Subject: Pocket multi-tool for our gift and travel range

Hello,

We sell gifts and travel goods, and we want a multi-tool pocket knife of our own. Buyers take it camping, fishing and on picnics, and most own no other tools on the trip. We expect to sell 300,000 a year. To hold our shelf price, each knife must leave the factory at about 6 euros.

It should cut food, saw small wood, scale fish and free a hook, snip, open cans, lift crown caps (26 mm bottle mouths), pull corks (18.5 mm bottle bore), pierce and sew leather, file nails and do fine cutting with a second, small blade. It should also turn slotted screws with 0.8 to 1.0 mm slots and PH1 cross screws to ISO 8764. The main blade needs at least 50 mm of cutting edge. The scissors should cut 12 mm tape in one bite and reopen by themselves.

Closed, with every tool folded and the key ring left aside, it may be at most 105 mm long, 32 mm wide and 23 mm thick. It may weigh at most 125 g. It must hang on a bunch of keys.

Several of our markets restrict knives that lock open, so nothing may lock. Each tool must still stay put, open or shut. A thumbnail should open any of them with 3 to 20 N: less and it opens in the pocket, more and nails break.

A tight cork takes up to 350 N, pulled by hand. Hands will often be wet. The knife will meet fruit juice and salt water, and will share a pocket with keys without looking shabby. We also engrave names, so leave us one plain face.

Please propose a design.

Kind regards,
Purchasing, gift and travel range

# The design

## What the jobs ask of the handle

The brief lists twelve jobs. The cap lifter's tip has to rest on top of the cap, so it can also be the flat screwdriver. That leaves eleven tools.

The hard load is the cork. I take 400 N instead of 350 N, to leave a margin. A hand pulls that only with fingers on both sides of the worm, so the corkscrew must stand across the handle near its middle.

## Eleven tools in five layers

| Layout | At the brief's limits | Result |
|---|---|---|
| One tool a layer | 11 × 1.52 mm strip and 10 × 0.46 mm dividers make 21.3 mm; liners and pin heads add 2.7 mm | 24 mm against 23 mm: out |
| Tools at both ends only | in a 105 mm handle, a blade with a 50 mm edge and 15 mm of tang leaves about 26 mm of its layer; the cap lifter needs 31 mm | no partner for the blade, and no T-grip: out |
| End tools below, back tools above, one spring between | five layers, 11.03 mm between the liners | chosen |

Five tools turn on the head pin, five on a pin near the middle of the back, and the cap lifter on the tail pin. Three layers are 1.9 mm thick and two are 1.52 mm. The end tools fold into the belly. The back tools lie in a recess along the back.

The handle is 90.1 × 19.7 mm. With the domed covers it is 11.03 + 2 × 4.1 = 19.2 mm thick, and the grip ribs add 0.3 mm.

## Holding without a lock

A lock is ruled out, so springs and flats hold the tools. Eleven separate springs would need their own room. Instead, each layer has one flat beam of 301 stainless, bent edgewise by all the tools of that layer.

- An end tool's tang has flats 3.6 mm from its pin and a round butt of 4.6 mm radius, so it lifts the spring 1 mm between shut and open.
- A back tool has flats 2.5 mm from its pin. The corner between them presses the spring in by about 0.5 mm.
- A shoulder on the end tool meets the end of the spring and stops it open. A step in the spring stops the back tools at 87 degrees, which gives the T-grip.
- The spring stands in slots: across at the anchor pin, so that its middle can move, and, in the four layers without the cap lifter, along at the tail pin, so that it can slide as it bows.

The opener layer has three tools on one beam. Its spring is about 4 mm deep under the corkscrew and tapers to about 1.9 mm before its tail, which bears on the cap lifter.

Most tools are ground 0.06 mm thinner than their spring, so the spring sets the running gap. The main blade's kick stands 0.4 mm higher than the others, which keeps its edge off the spring as it snaps shut.

## 400 N on a 2.42 mm pin

The corkscrew sits between the near liner and a divider.

- Pin in double shear: 400 / (2 × 4.6 mm²) = 43 MPa; C260 shears at about 220 MPa.
- Liner, 0.85 mm of metal over the hole: 200 / (2 × 0.85 × 0.61) = 193 MPa in shear; full-hard 301 yields in shear at about 560 MPa. This is why liners and dividers are hard-rolled 301.
- The worm's axis lies 2.7 mm to one side of the tang. The tang's side play is used up before its play on the pin, so the faces of liner and divider take the tilt, and they share the pull about equally.
- Worm wire, 2.4 mm, with the pull up to 2.75 mm off its centre: 1,100 N mm / 1.36 mm³ + 400 / 4.5 mm² = about 900 MPa. It has to be hardened 420, which yields at about 1,350 to 1,480 MPa. Inside the neck's 2.3 mm bend, the curved-bar factor of about 1.66 makes it up to 1.66 × 811 + 88 = about 1,430 MPa. That leaves no sure margin: a wider bend or thicker wire has to be worked out.

The worm is 7.3 mm across with 3.25 turns at 7 mm pitch. A one-piece corkscrew would need a tang 5.5 mm wide, but 2.4 mm wire pressed to 1.84 mm gives only 4.52 / 1.84 = 2.46 mm. Forging up the extra metal works against the 6 euros. I weld the wire to a blanked shank and harden both as one. The cross driver's 3.7 mm rod does have enough metal, so its tang is pressed from the rod itself.

## Scissors in a single layer

Both arms share one 1.9 mm layer. The fixed arm is 0.92 mm thick, and the moving arm is halved where the two overlap. A bent strip, 0.25 × 1.8 mm, pushes the thumb lever open. A packer beside the fixed arm's tang fills the rest of the layer.

## Covers that weigh little

Plastic covers would soon be scuffed by keys, so the covers are stainless. Solid ones would add roughly 20 g a side and bring 119 g to about 160 g, over the limit. I use hollow shells of 0.46 mm sheet, bonded round the liners' edges. The far one is plain for engraving. The near one has three slots, through which the ribs of a soft grip stand 0.3 mm proud for wet hands.

## Making 300,000 a year

The volume pays for blanking dies, and the cost aim favours flat parts.

| Pieces | Material | Process and what it asks |
|---|---|---|
| Blade, saw, scaler, fixed arm, openers | 420 | blanked, pin hole pierced, hardened, ground; webs wider than the strip is thick |
| Slim blade, file, awl, shank, moving arm | 420 | blanked, pin or rivet hole drilled, hardened (the shank with its worm), ground; the back tangs leave only 1.25 mm beside it |
| Cross driver | 420 | rod end pressed flat, trimmed, point turned, flutes milled, hardened |
| Worm | 420 | wire coiled, pointed, welded, hardened with its shank |
| Back springs, liners, dividers | 301 | blanked from hard strip; no sharp notches in the springs |
| Scissor spring | 301 | bent from flat wire; elbow overbent 5 degrees |
| Packers | 430 | cold headed; a 0.75 mm wall is too narrow to pierce at 0.91 mm thick |
| Shells | 304 | drawn, trimmed, slots pierced; 1.5 mm inside edge radius |
| Pins | brass C260 | cold headed, riveted at assembly |
| Scissor rivet | 304 | cold headed, riveted |
| Grip | TPE | moulded, opening in the direction in which the ribs stand up |

The split ring, 10.5 mm across, is bought. It hangs from a lug on a 0.91 mm divider.

## Building up the stack

1. Rivet the scissors and press in their spring. Weld, harden and finish the corkscrew.
2. Push four pins through the far liner.
3. Lay in each spring, hold it bent in a jig, drop in its tools and add the divider.
4. Add the near liner, and rivet the pins until the tools turn without shake.
5. Lay on the grip, bond both shells and wind on the ring.

## Check against the brief

| Target | Verdict |
|---|---|
| A tool for every job, no lock | met: eleven tools, held by springs only. Piercing leather is open: the awl's point isn't ground in the model yet, and must be |
| Length 105 mm | met: 93.3 mm over the ring's lug |
| Width 32 mm | met: 27.4 mm over the folded tools |
| Thickness 23 mm | met: 20.5 mm over the worm |
| 125 g | met as drawn: 119 g; not yet with the stronger springs needed below |
| 50 mm edge | met: about 57 mm |
| Bottles and screws | worm 7.3 mm in an 18.5 mm bore: met. Fit of the 0.8 mm flat tip and the PH1 point in their screws, and lifting caps: to be tested |
| Hangs on keys | met: split ring on the lug |
| Cork, 350 N | not shown: pin and liner hold at 400 N, but the worm's neck is near yield and must change; then the weld and the tang's tilt need a pull test |
| Opening, 3 to 20 N | missed by two tools: the saw is estimated at 2.4 N and the scaler at 2.0 N; the others at 3 to 11 N, to be tested, as is a nail's hold on the six tools without a nick |
| Stays open and shut | to be tested, first on those two |
| Scissors, 12 mm | about 15 mm estimated; bite and reopening to be tested |
| Wet hands | to be tested; only one face has ribs |
| Juice, salt, keys | to be tested; nothing is sealed, so it needs rinsing and oil |
| Plain face | met: far shell |
| 6 euros | not costed; shared springs, blanked parts, sheet shells and the welded corkscrew serve it |

A saw that opens in a pocket can cut someone, so before release the springs in the saw's and the scaler's layers must press at least 3 / 2.0 = 1.5 times as hard at no higher strain. Strip 1.5 times as thick, 2.28 mm, would do that, and at 20.5 + 2 × 0.76 = 22.0 mm the knife would still be thin enough. It would be too heavy: the springs add 4.8 g, and a saw and scaler thick enough to fill their layers add 6.6 g, which takes 119 g past 130 g. Left as thin as they are, the two tools would keep the knife near 124 g but shake in their layers. How to steady them there, or where else to save about 6 g, has still to be worked out. The model that follows still has the weak springs.

Spring strain is estimated below 0.5% with one tool of a layer moving, but at 0.62 to 0.68% with all of them half open. At 190 GPa that is up to 1,290 MPa, while full-hard 301 yields from 965 MPa, so a spring could set and lose force. Harder strip or a less strained shape must be found before release.

I accept these trade-offs:
- The higher kick shortens the main blade's swing to 173 degrees; it still opens straight.
- The scissor spring reopens the lever by only about 20 degrees. Past that the lever swings free, and it must be shut before folding.

design.py (build123d, millimetres) builds the pieces and their assembly, and ends with product, the parts list, where each made piece names the folder of its shop programs. Its other words: bodies: what moves as one, the first standing still; joins: how the copies of a body hold; joints: a tree, each at 0 in the pose drawn; after: joints that move first; holds_by: the pair that keeps a setting, or hand, or load; flexible: thin and springy; stops: copies that meet at the end of a range; followers: pushed along until they touch; order: each copy with the way it comes from, and how far; show: about six seconds of the product at work; stands: false if it is held, hung or bolted down; slack: loose by nature, but captive; bends: pressed aside as the other moves; in_place: wound, tied or threaded where it sits; limbs: a latch, tab or flap that bends as part of its piece; yearly: how many are made in a year; spec: the ratings, loads, sizes and flows of such a product.

FILE: design.py
"""Eleven-tool slip-joint pocket knife. The head is at -x, the back at +y; outlines are lists of corners (x, y, radius)."""
from math import acos, cos, degrees, pi, radians, sin, tan

from build123d import *


def turned(x, y, angle):
    a = radians(angle)
    return x * cos(a) - y * sin(a), x * sin(a) + y * cos(a)


# Stock, and the layers from the far liner up
THICK, THIN, LEAF = 1.9, 1.52, 1.21  # strip for tools and springs
LINER_T, DIVIDER_T, LUG_T, PACKER_T, SHELL_T = 0.61, 0.46, 0.91, 0.91, 0.46
PLAY = 0.06  # a tool is ground so much thinner than its spring
THICK_T, THIN_T, HALF_T = THICK - PLAY, THIN - PLAY, 0.92
SHELL_H = 4.1
Z_BLADE = SHELL_H
Z_SAW = Z_BLADE + THICK + DIVIDER_T
Z_SCALER = Z_SAW + THIN + LUG_T
Z_SCISSORS = Z_SCALER + THIN + DIVIDER_T
Z_OPENERS = Z_SCISSORS + THICK + DIVIDER_T
Z_TOP = Z_OPENERS + THICK
GRIP = Z_TOP - Z_BLADE + 2 * LINER_T

# Pins
HEAD, ANCHOR, BACK, TAIL = (-37, -1.6), (-7, 5.2), (1, 7.2), (39, -3)
PINS = [HEAD, ANCHOR, BACK, TAIL]
PIN_HOLE, PIN_D, PIN_HEAD_D, PIN_HEAD_H = 2.5, 2.42, 3.6, 0.75
RIVET_RIM = 0.35  # the share of a head's height that its rim has
PACKER_D = 4

# Angles of the tools from +x: shut, open and as they stand
HEAD_SHUT, HEAD_OPEN, BACK_SHUT, BACK_OPEN, TAIL_SHUT, TAIL_OPEN = -5, -180, 0, 87, -175, 0
SAW_AT, SCALER_AT, CAN_AT, SCISSORS_AT = -128, -95, -65, -38.4
FILE_AT, DRIVER_AT, CORKSCREW_AT = 52.3, 35.5, 20.5
LEVER_AT, LEVER_WIDEST = -29, -125  # the moving scissor arm, from shut

# Handle
HEAD_END = [(-44.5, 8.2, 8), (-44.5, -8.2, 8)]
BACK_EDGE = [(44.5, 4, 1.8), (7, 4, 2.3), (5.6, 9.3, 1.8), (-5, 9.3, 300)]
TAIL_END = [(38.8, -8, 0.6), (44.5, -4.7, 9.5)]
LINER = [*HEAD_END, (-5, -9.3, 300), (44.5, -9.3, 10.5), *BACK_EDGE]
BELLY_CUT = [(-28.5, -8.6, 1), (-26, -4, 2), (34.4, -4, 2)]
DIVIDER_BACK = [*BACK_EDGE[:2], (5.6, 9.8, 1.8), (-5, 9.8, 300)]  # flush with the shells, for more metal over the back pin
DIVIDER = [*HEAD_END, *BELLY_CUT, *TAIL_END, *DIVIDER_BACK]
EYE, EYE_D, LUG_R = (45.8, -5.9), 2.7, 2.7
LUG = [(42, -6.7, 1), (45.3, -9.5, LUG_R), (49.4, -6, LUG_R), (44.5, -0.3, 2)]
RING_DIVIDER = [*HEAD_END, *BELLY_CUT, TAIL_END[0], *LUG, *DIVIDER_BACK]
DOME_R, DOME_X, RIM_R = 22, 36, 1.5  # the shell's crown, where it rounds off at the ends, the inside of its edge
RIM_GAP, GLUE = 0.2, 0.1  # its rim stops short of the tools, and is glued round the liner's edge
RIB_X, RIB_PITCH, RIB_W, RIB_L, RIB_R, RIB_PROUD, RIB_PLAY = -38.1, 5.4, 2.8, 14.4, 11, 0.3, 0.05
PAD = [(-40, 8, 7), (-40, -8, 7), (-20.5, -8, 1), (-20.5, 8, 1)]

# Tangs: two flats, a round butt between them that lifts the spring, a shoulder and a kick
FLAT, BUTT_R, SHOULDER, KICK, SHORT_KICK = 3.6, 4.6, 4.5, 11, 5.5  # the long kick keeps a shut edge off the spring
BUTT = [(*turned(-2.95, FLAT, -HEAD_SHUT), 0.5), (-BUTT_R / cos(radians(38)), 0, BUTT_R), (-2.95, -FLAT, 0.5), (SHOULDER, -FLAT, 0.5)]
TANG, SHORT_TANG = [[(*turned(kick, FLAT, -HEAD_SHUT), 2), *BUTT] for kick in (KICK, SHORT_KICK)]
BACK_FLAT, BACK_STOP, BACK_KICK = 2.5, 3, 7
BACK_LEAN = tan(radians(90 - BACK_OPEN))
BACK_TANG = [(3.2, BACK_STOP, 2), (-BACK_FLAT - BACK_STOP * BACK_LEAN, BACK_STOP, 2.5), (BACK_FLAT * (BACK_LEAN - 1), -BACK_FLAT, 1.2), (BACK_KICK, -BACK_FLAT, 0.8)]

# Back springs are drawn as blanked. Fitted, each is a beam that its back tool presses in at the middle
END_PRELOAD, SEAT_PRELOAD, OPENER_SEAT_PRELOAD = 0.5, 0.5, 0.15  # how far the tangs push it; the opener spring has a tang at both ends
HEAD_TILT, TAIL_TILT = 2, -1.5  # how far its ends turn as it is fitted
SPRING_IN, SPRING_OUT, SPRING_BACK, SPRING_FLOAT, SPRING_SLIDE = 1.6, 4.4, 9.7, 1, 0.4
OPENER_IN, OPENER_TAIL_IN = 0.8, 2.4  # the opener spring is deepest under the corkscrew and tapers to its tail
ANCHOR_SLOT, TAIL_SLOT = (ANCHOR, (ANCHOR[0], ANCHOR[1] + SPRING_FLOAT)), (TAIL, (TAIL[0] - SPRING_SLIDE, TAIL[1]))
BOSS_X, BLOCK_X = -10.7, 35  # where the metal round the anchor pin and round the tail pin begins
END_STOP = SHOULDER + PIN_HOLE - PIN_D  # its end stops the shoulder, once the pin's play is taken up
LIP_X, UNDERCUT = BACK[0] - BACK_STOP + 0.2, 1.3  # only the lip of the step stops the back tool


def foot(pin, corners, middle, tilt):
    """A spring's end as blanked, from its corners about the pin as fitted: it is lifted, and turns about its middle line."""
    return [(pin[0] + u, pin[1] + middle + v - END_PRELOAD, r) for x, y, r in corners for u, v in [turned(x, y - middle, tilt)]]


def spring_top(preload):
    """From the tail over the back tool's seat and step to the head."""
    seat = BACK[1] - BACK_FLAT + preload
    return [(17, SPRING_OUT, 10), (BACK[0] + BACK_KICK + 1, seat, 5), (LIP_X - UNDERCUT, seat, 2.2), (LIP_X, SPRING_BACK, 0.3), (-38.5, 8.7, 4)]


HEAD_FOOT = foot(HEAD, [(-END_STOP, 8.6, 1), (-END_STOP, FLAT, 0.7), (KICK + 1, FLAT, 0.6), (KICK + 1, 5.8, 1)], 9, HEAD_TILT)
TAIL_FOOT = foot(TAIL, [(-SHOULDER, FLAT, 1), (END_STOP, FLAT, 0.7), (END_STOP, 7.7, 1)], 6, TAIL_TILT)
SPRING_ARM = [*HEAD_FOOT, (-34.5, 4.2, 1.1), (-34.5, 6.7, 1.1), (-11.3, 6.3, 2.5)]
SPRING = [*SPRING_ARM, (BOSS_X, SPRING_IN, 1.5), (BLOCK_X, SPRING_IN, 2), (BLOCK_X, -4.5, 3), *TAIL_END, (44.5, SPRING_OUT, 2), *spring_top(SEAT_PRELOAD)]
OPENER_SPRING = [*SPRING_ARM, (BOSS_X, OPENER_IN, 1.5), (0, OPENER_IN, 30), (TAIL[0] - 6.8, OPENER_TAIL_IN, 1.5), *TAIL_FOOT, *spring_top(OPENER_SEAT_PRELOAD)]

# End tools, each about its pin and pointing along +x; nail nicks are (x, y, length, depth, angle)
NICK_TILT = 30
BLADE_KICK, BLADE_SHUT = FLAT + 0.4, -6.8  # the blade's kick stands higher, so that its edge stops short of the spring as it snaps shut
BLADE_EDGE = [(16.3, 3.6, 0), (55, 5.9, 110), (73.5, 2.2, 0)]
BLADE = [(*turned(KICK, BLADE_KICK, -HEAD_SHUT), 2), *BUTT, (SHOULDER, -8.1, 0.5), (59.5, -7.3, 38), (73.5, 2.2, 0.7), BLADE_EDGE[1], (16.3, 3.6, 0.3), (15.1, 1.1, 0.9), (13, 4.1, 1)]
PLUNGE, FLANK_Y, FLANK_LAND, FLANK_ANGLE, EDGE_ANGLE, EDGE_LAND = 15.1, 5.5, 0.4, 3, 20, 0.04
FLANK = [(76, FLANK_Y, 0), (PLUNGE, FLANK_Y, 0)]
BLADE_NICK = (47, -6, 13, 0.5, 0)  # on the far face
TOOTH_PITCH, TOOTH_H, TEETH, SAW_TAPER = 3, 2.6, 18, 0.095
SAW_TEETH = [(x, 4.7 - (x - 17) * SAW_TAPER - TOOTH_H * (k % 2), 0.15 + 0.1 * (k % 2)) for k in range(2 * TEETH) for x in [17.5 + k * TOOTH_PITCH / 2]]
SAW = [*TANG, (SHOULDER, -7.3, 0.5), (70.5, -7.3, 12), (75.4, -1.2, 0.5), (71.6, -0.5, 0.5), *SAW_TEETH[::-1], (16, 2.3, 0.3), (14, 4.3, 1)]
SAW_NICK = (62, -6.2, 13, 0.45, 0)
SAW_SPINE, SAW_RELIEF = [(16, -7.3, 0), (77, -7.3, 0)], 0.35  # the far face is ground thinner toward the spine, to clear the kerf
SCALLOP_PITCH, SCALLOP_H, SCALLOPS, SCALER_TAPER = 3.05, 1.7, 16, 0.08
SCALER_TEETH = [(x, 2.1 - (x - 18) * SCALER_TAPER - SCALLOP_H * (k % 2), 0.8 - 0.5 * (k % 2)) for k in range(2 * SCALLOPS) for x in [18.4 + k * SCALLOP_PITCH / 2]]
FORK = [(75, -6.6, 0.4), (72.7, -4.4, 0.6), (75, -2.5, 0.4)]
SCALER = [*SHORT_TANG, (SHOULDER, -6.9, 0.5), *FORK, (66.8, -1.9, 0.5), *SCALER_TEETH[::-1], (16.8, 0.6, 0.5), (15.3, 2.2, 0.8), (11, 2.5, 2)]
CLAW_EDGE, CLAW_ANGLE = [(36.2, 0.5, 0), (25.8, -2.4, 0)], 58
CAN_OPENER = [*TANG, (SHOULDER, -5.9, 0.5), (24, -10.1, 18), (33, -5.9, 10), (36.2, 0.5, 0.5), (25.8, -2.4, 0.5), (24.2, -5.2, 1.5), (12.4, -3.1, 3), (12.7, 3.5, 2.7), (18.6, 2, 0.4), (18.8, 5.7, 1.8)]
CAN_NICK = (17.7, -7.6, 12, 0.35, -9)
DRIVER_TIP, DRIVER_TIP_T, DRIVER_TIP_ANGLE = [(30.2, -2.3, 0), (31.1, 1.4, 0)], 0.8, 10  # for a slot of 0.8 to 1.0 (ISO 2380)
CAP_LIFTER = [*[(x, -y, r) for x, y, r in BUTT], (SHOULDER, 8.1, 0.5), (22, 7.7, 4), (31.1, 1.4, 0.6), (30.2, -2.3, 0.6), (24.1, -1.7, 2), (11.8, 5.2, 4.5), (6.7, 0.7, 3), (7, -1.7, 0.5), (9.1, -2.9, 0.6), (7.3, -5, 1.4), (*turned(SHOULDER, -FLAT, HEAD_SHUT), 1)]
CAP_NICK = (16.8, 6.2, 11.5, 0.45, 176)

# Scissors: the fixed arm about the head pin, the moving arm shut and about the rivet
RIVET_X, RIVET_HOLE, RIVET_D, RIVET_HEAD_D, RIVET_HEAD_H = 44.7, 1.5, 1.42, 2.2, 0.35
LEVER_Y, LEVER_STEP, SHEAR_ANGLE, SHEAR_GAP = 1.5, -9.4, 60, 0.02
SEAT, SEAT_D, SEAT_SLOT = (17, -1.1), 2.2, 1.5
SLOT_LOW, SLOT_HIGH = SEAT[1] - SEAT_SLOT / 2, SEAT[1] + SEAT_SLOT / 2
FIXED_EDGE, MOVING_EDGE = [(53.8, -1.2, 0), (73.6, 1, 0)], [(28.9, 1.1, 0), (9.2, 1.7, 0)]
FIXED_ARM = [*SHORT_TANG, (SHOULDER, -5.8, 0.5), (29, -4.6, 8), (35.5, -9.7, 3.2), (42.8, -3.8, 5), (53, -3.1, 0.5), (53.8, -1.2, 0.4), (73.6, 1, 0.35), (67, 4.2, 20), (40.8, 3.6, 1.2), (39.3, -2, 2.5),
             (SEAT[0], SLOT_LOW, 0), (SEAT[0], SLOT_HIGH, 0), (19.9, SLOT_HIGH, 0.3), (19.3, LEVER_Y, 1), (11, LEVER_Y, 1)]
FIXED_NICK = (35.7, -6.9, 4.8, 0.3, 0)
MOVING_ARM = [(-27.5, 4, 0.6), (-27.5, LEVER_Y, 0.6), (-6.3, LEVER_Y, 3.5), (-4.6, -3.3, 1.2), (21.5, -3.2, 20), (28.9, 1.1, 0.35), (9.2, 1.7, 0.4), (8.3, 4, 0.5)]
STRIP_T, STRIP_W, STRIP_R = 0.25, 1.8, 1  # the scissor spring: flat wire
LOOP_R = (SEAT_D + 0.07 - STRIP_T) / 2  # sprung into its seat
NECK = degrees(acos(((SEAT_SLOT - STRIP_T) / 2 + STRIP_R) / (LOOP_R + STRIP_R)))
STRIP_TAIL, LEAF_ROOT = 1.5, 18.2  # the leaf bends from the neck of its loop
STRIP_START = (SEAT[0] + (LOOP_R + STRIP_R) * sin(radians(NECK)) + STRIP_TAIL, SLOT_LOW + STRIP_T / 2)
ELBOW, ELBOW_FREE = 40, 5  # the elbow is bent further than it sits, as the loop closes and turns in its seat
STRIP_PATH = [(STRIP_TAIL, NECK, STRIP_R), (0, -90 - NECK, LOOP_R), (0, -90 - NECK, LOOP_R), (0, NECK, STRIP_R), (5.8, ELBOW, STRIP_R), (9.2, -80, STRIP_R), (1, 0, 0)]  # straight, bend, radius

# Back tools, each about the back pin and pointing along +x
SLIM_EDGE, SLIM_ANGLE = [(9, -1.7, 0), (43, -1.7, 0)], 25  # bevelled on the far face
SLIM_BLADE = [*BACK_TANG, (8.5, -1.7, 0.8), (43, -1.7, 0.5), (33.5, 4.1, 25), (5.5, 4.1, 2)]
NAIL_FILE = [*BACK_TANG, (8.5, -1.5, 0.8), (35.3, -1.5, 3), (38.5, -0.3, 4), (41.7, -0.7, 0.4), (36.8, 4.3, 9), (20, 4.7, 100), (5.5, 4.6, 2)]
FILE_STEP, FILE_T, GROOVE_X, GROOVE_PITCH, GROOVES, GROOVE_DEPTH = 6.5, 1.1, 8.8, 0.8, 33, 0.25  # the step passes under the cross driver
AWL = [*BACK_TANG, (8.6, 0, 0.8), (36, -0.4, 3), (39.3, 1.8, 0.5), (36, 4.2, 3), (5.5, 4, 2)]
AWL_EYE, AWL_EYE_D = (32.8, 1.9), 2.7
ROD_D, ROD_Y, ROD_TIP, POINT_D, POINT_ANGLE = 3.7, -0.4, 39, 1, 26.5  # cross tip PH1 (ISO 8764); its flutes are square
FLUTE = [(-1.5, 0.15), (3, 0.48), (7.5, 1.3)]  # back from the tip, and from both middle planes to a flute's corner
ROD_HALF, ROD_FLAT_T, ROD_ROUND = pi * ROD_D / 3.2, 1.43, BACK_KICK + 1.2 * ROD_D  # the rod's end is pressed flat, trimmed to the tang and ground
ROD_FLAT = [(BACK_KICK, ROD_HALF, 0), (-BACK_STOP, ROD_HALF, 0), (-BACK_STOP, -ROD_HALF, 0), (BACK_KICK, -ROD_HALF, 0)]
ROD_TANG = [(12, BACK_STOP, 0), *BACK_TANG[1:], (12, ROD_Y - ROD_D / 2 - 0.1, 0)]

WIRE_D, WORM_R, WORM_PITCH, WORM_TURN, WORM_POINT, WORM_POINT_D = 2.4, 2.45, 7, 3.25 * 360, 2.8, 0.3
STEM, STEM_L, NECK_R, NECK_FLARE, TIP_BEND, TIP_LEAD = Vector(6.3, 2.6, 1.3), 5, 2.3, 30, 40, 45
LAP_X, LAP_Y = STEM.X - 0.3, STEM.Y - WIRE_D / 2
SHANK = [*BACK_TANG, (9.5, -1.3, 0.6), (9.5, LAP_Y, 0.4), (LAP_X, LAP_Y, 0.3), (LAP_X, LAP_Y + WIRE_D, 0.4)]


def bent(at, way, toward, angle):
    """Where the wire is, and the way it heads, after a bend."""
    along, aside = turned(1, 0, angle)
    return at + (Vector(way) * aside + Vector(toward) * (1 - along)) * NECK_R, Vector(way) * along + Vector(toward) * aside


FLARE = bent(STEM + (STEM_L, 0, 0), (1, 0, 0), (0, 1, 0), NECK_FLARE)
WORM_START = bent(*FLARE, (0, 0, 1), 90)[0] - (0, WORM_R, 0)  # on the worm's axis
WORM_END = WORM_START + (WORM_PITCH * WORM_TURN / 360, 0, 0)
POINT_ROOT, POINT_WAY = bent(WORM_END + (0, 0, WORM_R), (0, -1, 0), (sin(radians(TIP_LEAD)), 0, -cos(radians(TIP_LEAD))), TIP_BEND)  # the point leads, so that it bites

RING_D, RING_WIRE, RING_T, RING_THICK, RING_STEP = 10.5, 0.7, 0.55, 1.08, 40
RING_WAY, RING_LEAN = -60, 47


def path(corners, close=False):
    with BuildLine() as line:
        FilletPolyline(*[c[:2] for c in corners], radius=[c[2] for c in (corners if close else corners[1:-1])], close=close) if len(corners) > 2 else Line(*[c[:2] for c in corners])
    return line.wire()


def outline(corners):
    face = Face(path(corners, close=True))
    return face if face.normal_at().Z > 0 else -face


def grown(corners, by):
    """An anticlockwise outline, so much larger all round."""
    points, result = [Vector(x, y) for x, y, _ in corners], []
    for k, (here, corner) in enumerate(zip(points, corners)):
        come, go = (here - points[k - 1]).normalized(), (points[(k + 1) % len(points)] - here).normalized()
        here += (come + go).cross(Vector(0, 0, by / (1 + come.dot(go))))
        result.append((here.X, here.Y, corner[2] + (by if come.cross(go).Z > 0 else -by)))
    return result


def plate(corners, thickness, holes=((0, 0),)):
    """A blank with its pin holes."""
    with BuildPart() as part:
        with BuildSketch():
            add(outline(corners))
            with Locations(*holes):
                Circle(PIN_HOLE / 2, mode=Mode.SUBTRACT)
        extrude(amount=thickness)
    return part.part


def bevel(edge, z, angle):
    """What the wheel takes off: the metal lies left of the edge and rises from z at that angle (the underside, if negative)."""
    line, rise = path(edge), THICK if angle > 0 else -THICK
    slope, left = tan(radians(angle)), Vector(0, 0, 1).cross(line % 0)
    with BuildPart() as wedge:
        section = [line @ 0 + left * s + Vector(0, 0, z + h) for s, h in ((-0.8, -0.8 * slope), (rise / slope, rise), (-0.8, rise))]
        sweep(Face(Wire.make_polygon(section)), line)
    return wedge.part


def run_on(edge, before=0, after=2):
    """A cutting edge, drawn on past its ends."""
    line = path(edge)
    a, b = line @ 0 - (line % 0) * before, line @ 1 + (line % 1) * after
    return [(a.X, a.Y, 0), *edge[1:-1], (b.X, b.Y, 0)]


def nick_arc(length, depth):
    """Radius and depth of the arc on which the leaning vee cutter dips into the face."""
    dip = depth / cos(radians(NICK_TILT))
    return (length ** 2 / 4 + dip ** 2) / (2 * dip), dip


def nick(spec, z, side=1):
    """A nail nick in the face at z: a steep wall toward the spine, and a shallow floor."""
    x, y, length, depth, angle = spec
    radius, dip = nick_arc(length, depth)
    with BuildPart() as cutter:
        with BuildSketch(Plane.YZ):
            Polygon((0, radius), (-2, radius - 2), (2, radius - 2), align=None)
        revolve(axis=Axis.Y)
    return Pos(x, y, z) * Rot(0, 0, angle) * Rot(0, 90 - 90 * side, 0) * Rot(-NICK_TILT, 0, 0) * Pos(0, 0, radius - dip) * cutter.part


# Ground faces: (edge, height of the edge, angle)
BLADE_BEVELS = [(edge, THICK_T / 2 + side * land / 2, side * angle) for edge, land, angle in ((FLANK, FLANK_LAND, FLANK_ANGLE), (run_on(BLADE_EDGE[::-1], 2, 0.8), EDGE_LAND, EDGE_ANGLE)) for side in (1, -1)]
SAW_BEVELS = [(SAW_SPINE, SAW_RELIEF, -FLANK_ANGLE)]
CAN_BEVELS = [(run_on(CLAW_EDGE, 1, 1.5), EDGE_LAND, CLAW_ANGLE)]
CAP_BEVELS = [(run_on(DRIVER_TIP, 3, 5), THICK_T - DRIVER_TIP_T, -DRIVER_TIP_ANGLE)]
SLIM_BEVELS = [(SLIM_EDGE, THICK_T - EDGE_LAND, -SLIM_ANGLE)]
FIXED_BEVELS = [(run_on(FIXED_EDGE, 0, 1), EDGE_LAND, SHEAR_ANGLE)]
MOVING_BEVELS = [(run_on(MOVING_EDGE, 1, 0), HALF_T - SHEAR_GAP - EDGE_LAND, -SHEAR_ANGLE)]


def make_blade():
    with BuildPart() as part:
        add(plate(BLADE, THICK_T))
        add(nick(BLADE_NICK, 0, side=-1), mode=Mode.SUBTRACT)
        for cut in BLADE_BEVELS:
            add(bevel(*cut), mode=Mode.SUBTRACT)
    return part.part


def make_saw():
    with BuildPart() as part:
        add(plate(SAW, THIN_T))
        add(nick(SAW_NICK, THIN_T), mode=Mode.SUBTRACT)
        add(bevel(*SAW_BEVELS[0]), mode=Mode.SUBTRACT)
    return part.part


def make_scaler():
    return plate(SCALER, THIN_T)


def make_can_opener():
    with BuildPart() as part:
        add(plate(CAN_OPENER, THICK_T))
        add(nick(CAN_NICK, THICK_T), mode=Mode.SUBTRACT)
        add(bevel(*CAN_BEVELS[0]), mode=Mode.SUBTRACT)
    return part.part


def make_cap_lifter():
    with BuildPart() as part:
        add(plate(CAP_LIFTER, THICK_T))
        add(nick(CAP_NICK, THICK_T), mode=Mode.SUBTRACT)
        add(bevel(*CAP_BEVELS[0]), mode=Mode.SUBTRACT)
    return part.part

def make_fixed_arm():
    with BuildPart() as part:
        add(plate(FIXED_ARM, HALF_T))
        with Locations(SEAT):
            Hole(SEAT_D / 2)
        with Locations((RIVET_X, 0)):
            Hole(RIVET_HOLE / 2)
        add(nick(FIXED_NICK, HALF_T), mode=Mode.SUBTRACT)
        add(bevel(*FIXED_BEVELS[0]), mode=Mode.SUBTRACT)
    return part.part

def make_moving_arm():
    with BuildPart() as part:
        extrude(outline(MOVING_ARM), THICK_T)
        with Locations((LEVER_STEP, 0, HALF_T - SHEAR_GAP)):  # halved where the fixed arm lies on it
            Box(50, 20, THICK, align=(Align.MIN, Align.CENTER, Align.MIN), mode=Mode.SUBTRACT)
        Hole(RIVET_HOLE / 2)
        add(bevel(*MOVING_BEVELS[0]), mode=Mode.SUBTRACT)
    return part.part


def make_scissor_spring():
    at, way = Vector(*STRIP_START), Vector(-1, 0)
    with BuildPart() as part:
        with BuildLine() as line:
            for straight, angle, radius in STRIP_PATH:
                if straight:
                    at = Line(at, at + way * straight) @ 1
                if angle:
                    arc = JernArc(at, way, radius, angle)
                    at, way = arc @ 1, arc % 1
        with BuildSketch(Plane(STRIP_START, x_dir=(0, 1, 0), z_dir=(-1, 0, 0))):
            Rectangle(STRIP_T, STRIP_W)
        sweep(path=line.wire())
    return part.part


def make_slim_blade():
    with BuildPart() as part:
        add(plate(SLIM_BLADE, THICK_T))
        add(bevel(*SLIM_BEVELS[0]), mode=Mode.SUBTRACT)
    return part.part


def make_nail_file():
    with BuildPart() as part:
        add(plate(NAIL_FILE, THIN_T))
        with Locations((FILE_STEP, 0, FILE_T)):
            Box(50, 20, THIN, align=(Align.MIN, Align.CENTER, Align.MIN), mode=Mode.SUBTRACT)
        with BuildSketch(Plane.XZ):
            with Locations(*[(GROOVE_X + k * GROOVE_PITCH, FILE_T) for k in range(GROOVES)]):
                RegularPolygon(GROOVE_DEPTH, 4)
        extrude(amount=10, both=True, mode=Mode.SUBTRACT)
    return part.part


def make_awl():
    with BuildPart() as part:
        add(plate(AWL, HALF_T))
        with Locations(AWL_EYE):
            Hole(AWL_EYE_D / 2)
    return part.part


def pressed_end():
    """The rod's end pressed flat; it is round again 1.2 diameters further on."""
    with BuildPart() as part:
        extrude(outline(ROD_FLAT), ROD_FLAT_T / 2, both=True)
        with BuildSketch(Plane.YZ.offset(BACK_KICK)):
            RectangleRounded(2 * ROD_HALF, ROD_FLAT_T, 0.02)
        with BuildSketch(Plane.YZ.offset(ROD_ROUND)):
            RectangleRounded(ROD_D + 0.04, ROD_D + 0.04, ROD_D / 2)
        loft(ruled=True)
    return part.part


def make_cross_driver():
    point = (ROD_D - POINT_D) / 2 / tan(radians(POINT_ANGLE))
    with BuildPart() as part:
        with Locations((0, ROD_Y)):
            add(pressed_end())
        with BuildSketch():
            Polygon(*[(x, ROD_Y + r) for x, r in ((ROD_ROUND, 0), (ROD_TIP, 0), (ROD_TIP, POINT_D / 2), (ROD_TIP - point, ROD_D / 2), (ROD_ROUND, ROD_D / 2))], align=None)
        revolve(axis=Axis((0, ROD_Y, 0), (1, 0, 0)))
        with BuildSketch(Plane.XY.offset(-ROD_D)):  # the tang is trimmed
            with Locations((4, 0)):
                Rectangle(15, 12)
            add(outline(ROD_TANG), mode=Mode.SUBTRACT)
        extrude(amount=2 * ROD_D, mode=Mode.SUBTRACT)
        Hole(PIN_HOLE / 2)
        for k in range(4):
            for back, out in FLUTE:
                with BuildSketch(Plane((ROD_TIP - back, ROD_Y, 0), x_dir=(0, *turned(1, 0, 90 * k)), z_dir=(1, 0, 0))):
                    with Locations((out, out)):
                        Rectangle(2, 2, align=Align.MIN)
            loft(ruled=True, mode=Mode.SUBTRACT)
    return part.part


def make_corkscrew_shank():
    return plate(SHANK, THICK_T)


def make_corkscrew():
    neck = [STEM + (STEM_L, 0, 0), *[bent(*FLARE, (0, 0, 1), a)[0] for a in (0, 30, 60)]]
    worm = [WORM_START + (WORM_PITCH * a / 360, *turned(WORM_R, 0, a)) for a in range(20, int(WORM_TURN) - 20, 30)]
    with BuildPart() as part:
        with BuildLine():
            Line(STEM, neck[0])
            Spline(*neck, *worm, POINT_ROOT, tangents=((1, 0, 0), POINT_WAY), tangent_scalars=(1, 1))
        with BuildSketch(Plane(STEM, z_dir=(1, 0, 0))):
            Circle(WIRE_D / 2)
        sweep()
        with Locations(Plane(POINT_ROOT, z_dir=POINT_WAY)):
            Cone(WIRE_D / 2 - 0.02, WORM_POINT_D / 2, WORM_POINT, align=(Align.CENTER, Align.CENTER, Align.MIN))
    return part.part


def back_spring(corners, thickness, *slots):
    """The pins stand in slots: the back tool presses the spring's middle in past the anchor pin, and its tail slides as it bows."""
    with BuildPart() as part:
        with BuildSketch():
            add(outline(corners))
            for start, end in slots:
                SlotCenterPoint((Vector(start) + Vector(end)) / 2, end, PIN_HOLE, mode=Mode.SUBTRACT)
        extrude(amount=thickness)
    return part.part


def make_thick_spring():
    return back_spring(SPRING, THICK, ANCHOR_SLOT, TAIL_SLOT)


def make_thin_spring():
    return back_spring(SPRING, THIN, ANCHOR_SLOT, TAIL_SLOT)


def make_opener_spring():
    return back_spring(OPENER_SPRING, THICK, ANCHOR_SLOT)


def make_liner():
    return plate(LINER, LINER_T, PINS)


def make_divider():
    return plate(DIVIDER, DIVIDER_T, PINS)


def make_ring_divider():
    with BuildPart() as part:
        add(plate(RING_DIVIDER, LUG_T, PINS))
        with Locations(EYE):
            Hole(EYE_D / 2)
    return part.part


def make_packer():
    with BuildPart() as part:
        with BuildSketch():
            Circle(PACKER_D / 2)
            Circle(PIN_HOLE / 2, mode=Mode.SUBTRACT)
        extrude(amount=PACKER_T)
    return part.part


def rivet(d, grip, head_d, head_h):
    """A rivet as set, with a domed head below z = 0 and above the grip."""
    rim = RIVET_RIM * head_h
    with BuildPart() as part:
        with BuildSketch(Plane.XZ):
            with BuildLine():
                Polyline((head_d / 2, -rim), (head_d / 2, 0), (d / 2, 0), (d / 2, grip), (head_d / 2, grip), (head_d / 2, grip + rim))
                TangentArc((0, -head_h), (head_d / 2, -rim), tangent=(1, 0))
                TangentArc((0, grip + head_h), (head_d / 2, grip + rim), tangent=(1, 0))
                Line((0, -head_h), (0, grip + head_h))
            make_face()
        revolve()
    return part.part


def make_pin():
    return rivet(PIN_D, GRIP, PIN_HEAD_D, PIN_HEAD_H)


def make_scissor_rivet():
    return rivet(RIVET_D, THICK_T, RIVET_HEAD_D, RIVET_HEAD_H)


def crown(out):
    """The dome, so far outside the shell's inner face; the liner's inner face is at z = 0."""
    with BuildPart() as part:
        with BuildSketch():
            SlotCenterToCenter(2 * DOME_X, 2 * (DOME_R + out))
            Rectangle(2 * DOME_X + DOME_R, 2 * DOME_R + 4, align=(Align.CENTER, Align.MIN), mode=Mode.INTERSECT)
        revolve(axis=Axis.X, revolution_arc=180)
    return Pos(0, 0, SHELL_H - SHELL_T - DOME_R) * part.part


def shell_form(out, rim=0):
    """All that lies within a face so far outside the shell's inner one, from the rim up."""
    with BuildPart() as part:
        with BuildSketch(Plane.XY.offset(rim)):
            add(outline(grown(LINER, GLUE + out)))
        extrude(amount=3 * SHELL_H)
        add(crown(out), mode=Mode.INTERSECT)
        walls = [f for f in part.faces() if abs(f.normal_at().Z) < 0.01]
        fillet([e for e in part.edges() if e.bounding_box().min.Z > 0.5 and any(e in f.edges() for f in walls)], RIM_R + out)
    return part.part


def ribs(grow=0):
    """The three curved ribs in plan."""
    with BuildSketch() as sketch:
        for k in range(3):
            x = RIB_X + k * RIB_PITCH + RIB_R
            with BuildSketch(mode=Mode.PRIVATE) as rib:
                with Locations((x, 0)):
                    Circle(RIB_R + grow)
                with Locations((x + RIB_W, 0)):
                    Circle(RIB_R - grow, mode=Mode.SUBTRACT)
                Rectangle(200, RIB_L + 2 * grow, mode=Mode.INTERSECT)
                fillet(rib.vertices().filter_by(lambda v: abs(v.Y) > 1), 0.4 + grow)
            add(rib.sketch)
    return sketch.sketch


def make_near_shell():
    with BuildPart() as part:
        add(shell_form(SHELL_T, RIM_GAP))
        add(shell_form(0), mode=Mode.SUBTRACT)
        extrude(ribs(RIB_PLAY), 2 * SHELL_H, dir=(0, 0, 1), mode=Mode.SUBTRACT)
    return part.part


def make_far_shell():  # plain
    with BuildPart() as part:
        add(shell_form(SHELL_T, RIM_GAP))
        add(shell_form(0), mode=Mode.SUBTRACT)
        mirror(about=Plane.XY, mode=Mode.REPLACE)
    return part.part


def pocket():
    """Room in the grip's pad for the head of the head pin."""
    return Pos(*HEAD, LINER_T) * Cylinder(PIN_HEAD_D / 2 + 0.3, 2 * (PIN_HEAD_H + 0.2), mode=Mode.PRIVATE)


def make_grip():
    with BuildPart() as part:
        with BuildSketch(Plane.XY.offset(LINER_T)):
            add(ribs())
        extrude(amount=SHELL_H)
        add(crown(SHELL_T + RIB_PROUD), mode=Mode.INTERSECT)
        fillet(part.edges().filter_by(lambda e: e.bounding_box().min.Z > 1), 0.25)
        with BuildPart():  # the pad that the shell traps on the liner
            with BuildSketch(Plane.XY.offset(LINER_T)):
                add(outline(PAD))
            extrude(amount=SHELL_H)
            add(crown(0), mode=Mode.INTERSECT)
        add(pocket(), mode=Mode.SUBTRACT)
    return part.part


def make_split_ring():
    mean = (RING_D - RING_WIRE) / 2
    with BuildPart() as ring:
        for turn, start in ((0, RING_STEP / 2 + 2), (1, RING_STEP / 2)):
            with BuildSketch(Plane.XZ.rotated((0, 0, start))):
                with Locations((mean, RING_T / 2 + turn * (RING_THICK - RING_T))):
                    RectangleRounded(RING_WIRE, RING_T, 0.3 * RING_T)
            revolve(axis=Axis.Z, revolution_arc=358 - RING_STEP)
        for k in range(7):  # the wire steps from the lower turn up to the upper one
            rise = (k / 6) ** 2 * (3 - k / 3)
            with BuildSketch(Plane.XZ.rotated((0, 0, (k / 6 - 0.5) * RING_STEP))):
                with Locations((mean, RING_T / 2 + rise * (RING_THICK - RING_T))):
                    RectangleRounded(RING_WIRE, RING_T, 0.3 * RING_T)
        loft()
    return ring.part


def on(pin, z, angle=0):
    return Pos(*pin, z) * Rot(0, 0, angle)


SIDE = PLAY / 2
Z_UPPER = Z_SCISSORS + SIDE + HALF_T
SCISSORS = on(HEAD, Z_SCISSORS + SIDE, SCISSORS_AT)
RIVET = SCISSORS * Pos(RIVET_X, 0)
CORKSCREW = on(BACK, Z_OPENERS + SIDE, CORKSCREW_AT)
RING = on(EYE, Z_SCALER - LUG_T / 2, RING_WAY) * Rot(RING_LEAN, 0, 0) * Pos((RING_D - RING_WIRE) / 2, 0, -RING_THICK / 2) * Rot(0, 0, 60)

if __name__ == "__main__":
    liner, divider, pin, packer = make_liner(), make_divider(), make_pin(), make_packer()
    thick_spring, thin_spring = make_thick_spring(), make_thin_spring()
    assembly = Compound(children=[
        *[Pos(0, 0, z) * liner for z in (Z_BLADE - LINER_T, Z_TOP)],  # Liner
        *[Pos(0, 0, z - DIVIDER_T) * divider for z in (Z_SAW, Z_SCISSORS, Z_OPENERS)],  # Divider
        Pos(0, 0, Z_SCALER - LUG_T) * make_ring_divider(),  # Ring divider-1
        *[on(p, Z_BLADE - LINER_T) * pin for p in PINS],  # Pin
        *[Pos(0, 0, z) * thick_spring for z in (Z_BLADE, Z_SCISSORS)],  # Thick spring
        *[Pos(0, 0, z) * thin_spring for z in (Z_SAW, Z_SCALER)],  # Thin spring
        Pos(0, 0, Z_OPENERS) * make_opener_spring(),  # Opener spring-1
        *[on(p, Z_SCISSORS) * packer for p in (HEAD, BACK)],  # Packer
        on(HEAD, Z_BLADE + SIDE, HEAD_OPEN) * make_blade(),  # Blade-1
        on(HEAD, Z_SAW + SIDE, SAW_AT) * make_saw(),  # Saw-1
        on(HEAD, Z_SCALER + SIDE, SCALER_AT) * make_scaler(),  # Fish scaler-1
        on(HEAD, Z_UPPER, SCISSORS_AT) * make_fixed_arm(),  # Fixed scissor arm-1
        RIVET * Rot(0, 0, LEVER_AT) * make_moving_arm(),  # Moving scissor arm-1
        RIVET * make_scissor_rivet(),  # Scissor rivet-1
        SCISSORS * Pos(0, 0, THICK_T - STRIP_W / 2) * make_scissor_spring(),  # Scissor spring-1
        on(HEAD, Z_OPENERS + SIDE, CAN_AT) * make_can_opener(),  # Can opener-1
        on(TAIL, Z_OPENERS + SIDE, TAIL_OPEN) * make_cap_lifter(),  # Cap lifter-1
        on(BACK, Z_BLADE + SIDE, BACK_OPEN) * make_slim_blade(),  # Slim blade-1
        on(BACK, Z_SAW + SIDE, FILE_AT) * make_nail_file(),  # Nail file-1
        on(BACK, Z_SCALER + THIN / 2, DRIVER_AT) * make_cross_driver(),  # Cross driver-1
        on(BACK, Z_UPPER, BACK_SHUT) * make_awl(),  # Awl-1
        CORKSCREW * make_corkscrew_shank(),  # Corkscrew shank-1
        CORKSCREW * make_corkscrew(),  # Corkscrew-1
        Pos(0, 0, Z_TOP) * make_grip(),  # Grip-1
        Pos(0, 0, Z_TOP) * make_near_shell(),  # Near shell-1
        Pos(0, 0, Z_BLADE) * make_far_shell(),  # Far shell-1
        RING * make_split_ring(),  # Key ring-1
    ])

# Each tool: its pin, layer, angles (shut, open, as it stands) and spring
TOOLS = {
    "Blade": (HEAD, Z_BLADE, BLADE_SHUT, HEAD_OPEN, HEAD_OPEN, "Thick spring-1"),
    "Saw": (HEAD, Z_SAW, HEAD_SHUT, HEAD_OPEN, SAW_AT, "Thin spring-1"),
    "Fish scaler": (HEAD, Z_SCALER, HEAD_SHUT, HEAD_OPEN, SCALER_AT, "Thin spring-2"),
    "Fixed scissor arm": (HEAD, Z_UPPER, HEAD_SHUT, HEAD_OPEN, SCISSORS_AT, "Thick spring-2"),
    "Can opener": (HEAD, Z_OPENERS, HEAD_SHUT, HEAD_OPEN, CAN_AT, "Opener spring-1"),
    "Cap lifter": (TAIL, Z_OPENERS, TAIL_SHUT, TAIL_OPEN, TAIL_OPEN, "Opener spring-1"),
    "Slim blade": (BACK, Z_BLADE, BACK_SHUT, BACK_OPEN, BACK_OPEN, "Thick spring-1"),
    "Nail file": (BACK, Z_SAW, BACK_SHUT, BACK_OPEN, FILE_AT, "Thin spring-1"),
    "Cross driver": (BACK, Z_SCALER, BACK_SHUT, BACK_OPEN, DRIVER_AT, "Thin spring-2"),
    "Awl": (BACK, Z_UPPER, BACK_SHUT, BACK_OPEN, BACK_SHUT, "Thick spring-2"),
    "Corkscrew shank": (BACK, Z_OPENERS, BACK_SHUT, BACK_OPEN, CORKSCREW_AT, "Opener spring-1"),
}
SHUT = {name: shut - at for name, (_, _, shut, _, at, _) in TOOLS.items()}
OPEN = {name: wide - at for name, (_, _, _, wide, at, _) in TOOLS.items()}


def made(names, material, finish="stainless steel", **more):
    return {name: {"folder": name.lower().replace(" ", "_"), "material": material, "finish": finish, **more} for name in names}


def put(*copies, side=1):
    return [{"put": [copy], "from": [0, 0, side], "travel": 25} for copy in copies]


END_TOOLS, BACK_TOOLS = [[name for name, tool in TOOLS.items() if (tool[0] == BACK) == at_back] for at_back in (False, True)]
product = {
    "name": "Eleven-tool pocket knife",
    "yearly": 300000,
    "pieces": {
        **made([*TOOLS, "Moving scissor arm", "Corkscrew"], "stainless steel 420"),
        **made(["Thick spring", "Thin spring", "Opener spring"], "stainless spring steel 301", flexible=True),  # not thin strip, but stiff beams that bend edgewise
        **made(["Scissor spring"], "stainless spring steel 301", flexible=True),
        **made(["Liner", "Divider", "Ring divider"], "stainless spring steel 301"),  # hard-rolled, for the pull on the back pin
        **made(["Packer"], "stainless steel 430"),
        **made(["Near shell", "Far shell"], "stainless steel 304"),
        **made(["Pin"], "brass C260", "brass", set=True),
        **made(["Scissor rivet"], "stainless steel 304", set=True),
        **made(["Grip"], "TPE", "black rubber"),
        "Key ring": {"bought": "fine split ring 10.5, wire 0.7 x 0.55", "material": "spring steel, nickel plated", "finish": "nickel", "grams": 0.18, "flexible": True},
    },
    "bodies": {"handle": ["Liner-1"], **{name: [f"{name}-1"] for name in TOOLS}, "Corkscrew shank": ["Corkscrew shank-1", "Corkscrew-1"],
               "Fixed scissor arm": ["Fixed scissor arm-1", "Scissor rivet-1", "Scissor spring-1"], "lever": ["Moving scissor arm-1"], "ring": ["Key ring-1"]},
    "joins": [*[[f"Pin-{k}", "Liner-2", "stake"] for k in (1, 2, 3, 4)],  # riveted until the tools turn without shake
              ["Scissor rivet-1", "Fixed scissor arm-1", "stake"],  # riveted until the edges just wipe
              ["Scissor spring-1", "Fixed scissor arm-1", "press"],
              ["Corkscrew-1", "Corkscrew shank-1", "weld"],  # TIG along both sides of the lap, preheated, then hardened as one
              ["Far shell-1", "Liner-1", "glue"], ["Near shell-1", "Liner-2", "glue"]],  # epoxy
    "joints": [*[{"name": name, "type": "hinge", "on": "handle", "moves": name, "at": [*pin, z + HALF_T / 2], "axis": [0, 0, 1], "range": sorted([SHUT[name], OPEN[name]]),
                  "holds_by": [spring, f"{name}-1"], **({"after": {"lever": -LEVER_AT}} if "scissor" in name else {})} for name, (pin, z, *_, spring) in TOOLS.items()],
               # The thumb shuts the lever; its spring opens it part of the way, and beyond that it swings free
               {"name": "lever", "type": "hinge", "on": "Fixed scissor arm", "moves": "lever", "at": list(RIVET.position), "axis": [0, 0, 1], "range": [LEVER_WIDEST - LEVER_AT, -LEVER_AT], "holds_by": "hand"},
               # The ring is linked through the eye, where it swings and runs round
               {"name": "ring", "type": "ball", "on": "handle", "moves": "ring", "at": [*EYE, Z_SCALER - LUG_T / 2], "axis": [0, 0, 1], "slack": True}],
    "stops": [*[{"joint": name, "at": end[name], "between": [f"{name}-1", tool[-1]]} for name, tool in TOOLS.items() for end in (SHUT, OPEN)],
              {"joint": "lever", "at": -LEVER_AT, "between": ["Moving scissor arm-1", "Fixed scissor arm-1"]}],
    # Each back spring lies between its tangs and pins under preload; the anchor pin only keeps it from sliding along
    "bends": [[tool[-1], f"{name}-1"] for name, tool in TOOLS.items()],
    "limbs": [{"name": "leaf", "of": "Scissor spring-1", "box": [[LEAF_ROOT, SEAT[1], -1], [35, 7, 1]], "at": list((SCISSORS * Pos(LEAF_ROOT, SLOT_HIGH, HALF_T)).position), "axis": [0, 0, 1], "range": [-19, 0]}],
    "followers": [{"joint": "leaf", "between": ["leaf", "Moving scissor arm-1"], "toward": 1}],
    "stands": False,

    "spec": {"grams": 119, "loads": [{"on": "Corkscrew-1", "newtons": 400, "at": list((CORKSCREW * Pos(WORM_END)).position), "way": [*turned(1, 0, CORKSCREW_AT), 0]}]},
    # A jig holds each back spring bent while its tools go on the pins
    "order": [{"group": "scissors", "steps": [{"put": ["Moving scissor arm-1"]}, *put("Scissor rivet-1", side=-1), *put("Fixed scissor arm-1", "Scissor spring-1")]},
              {"group": "corkscrew", "steps": [{"put": ["Corkscrew shank-1"]}, *put("Corkscrew-1")]},
              {"put": ["Liner-1"]}, {"put": [f"Pin-{k}" for k in (1, 2, 3, 4)], "from": [0, 0, -1], "travel": 20},
              *put("Thick spring-1", "Blade-1", "Slim blade-1", "Divider-1", "Thin spring-1", "Saw-1", "Nail file-1", "Ring divider-1", "Thin spring-2", "Fish scaler-1", "Cross driver-1", "Divider-2",
                   "Thick spring-2", "Packer-1", "Packer-2", "@scissors", "Awl-1", "Divider-3", "Opener spring-1", "Can opener-1", "Cap lifter-1", "@corkscrew", "Liner-2", "Grip-1", "Near shell-1"),
              *put("Far shell-1", side=-1), {"put": ["Key ring-1"], "in_place": "wound"}],

    "show": [{"move": {"lever": -LEVER_AT, **{name: SHUT[name] for name in BACK_TOOLS}}, "seconds": 0.7}, {"move": {name: SHUT[name] for name in END_TOOLS}, "seconds": 1.3},
             {"move": {name: OPEN[name] for name in ("Blade", "Corkscrew shank")}, "seconds": 1.1}, {"move": {name: 0 for name in END_TOOLS}, "seconds": 1.2},
             {"move": {"lever": 0, **{name: 0 for name in BACK_TOOLS}}, "seconds": 0.7}, {"move": {"lever": -LEVER_AT}, "seconds": 0.5}, {"move": {"lever": 0}, "seconds": 0.5}],
}
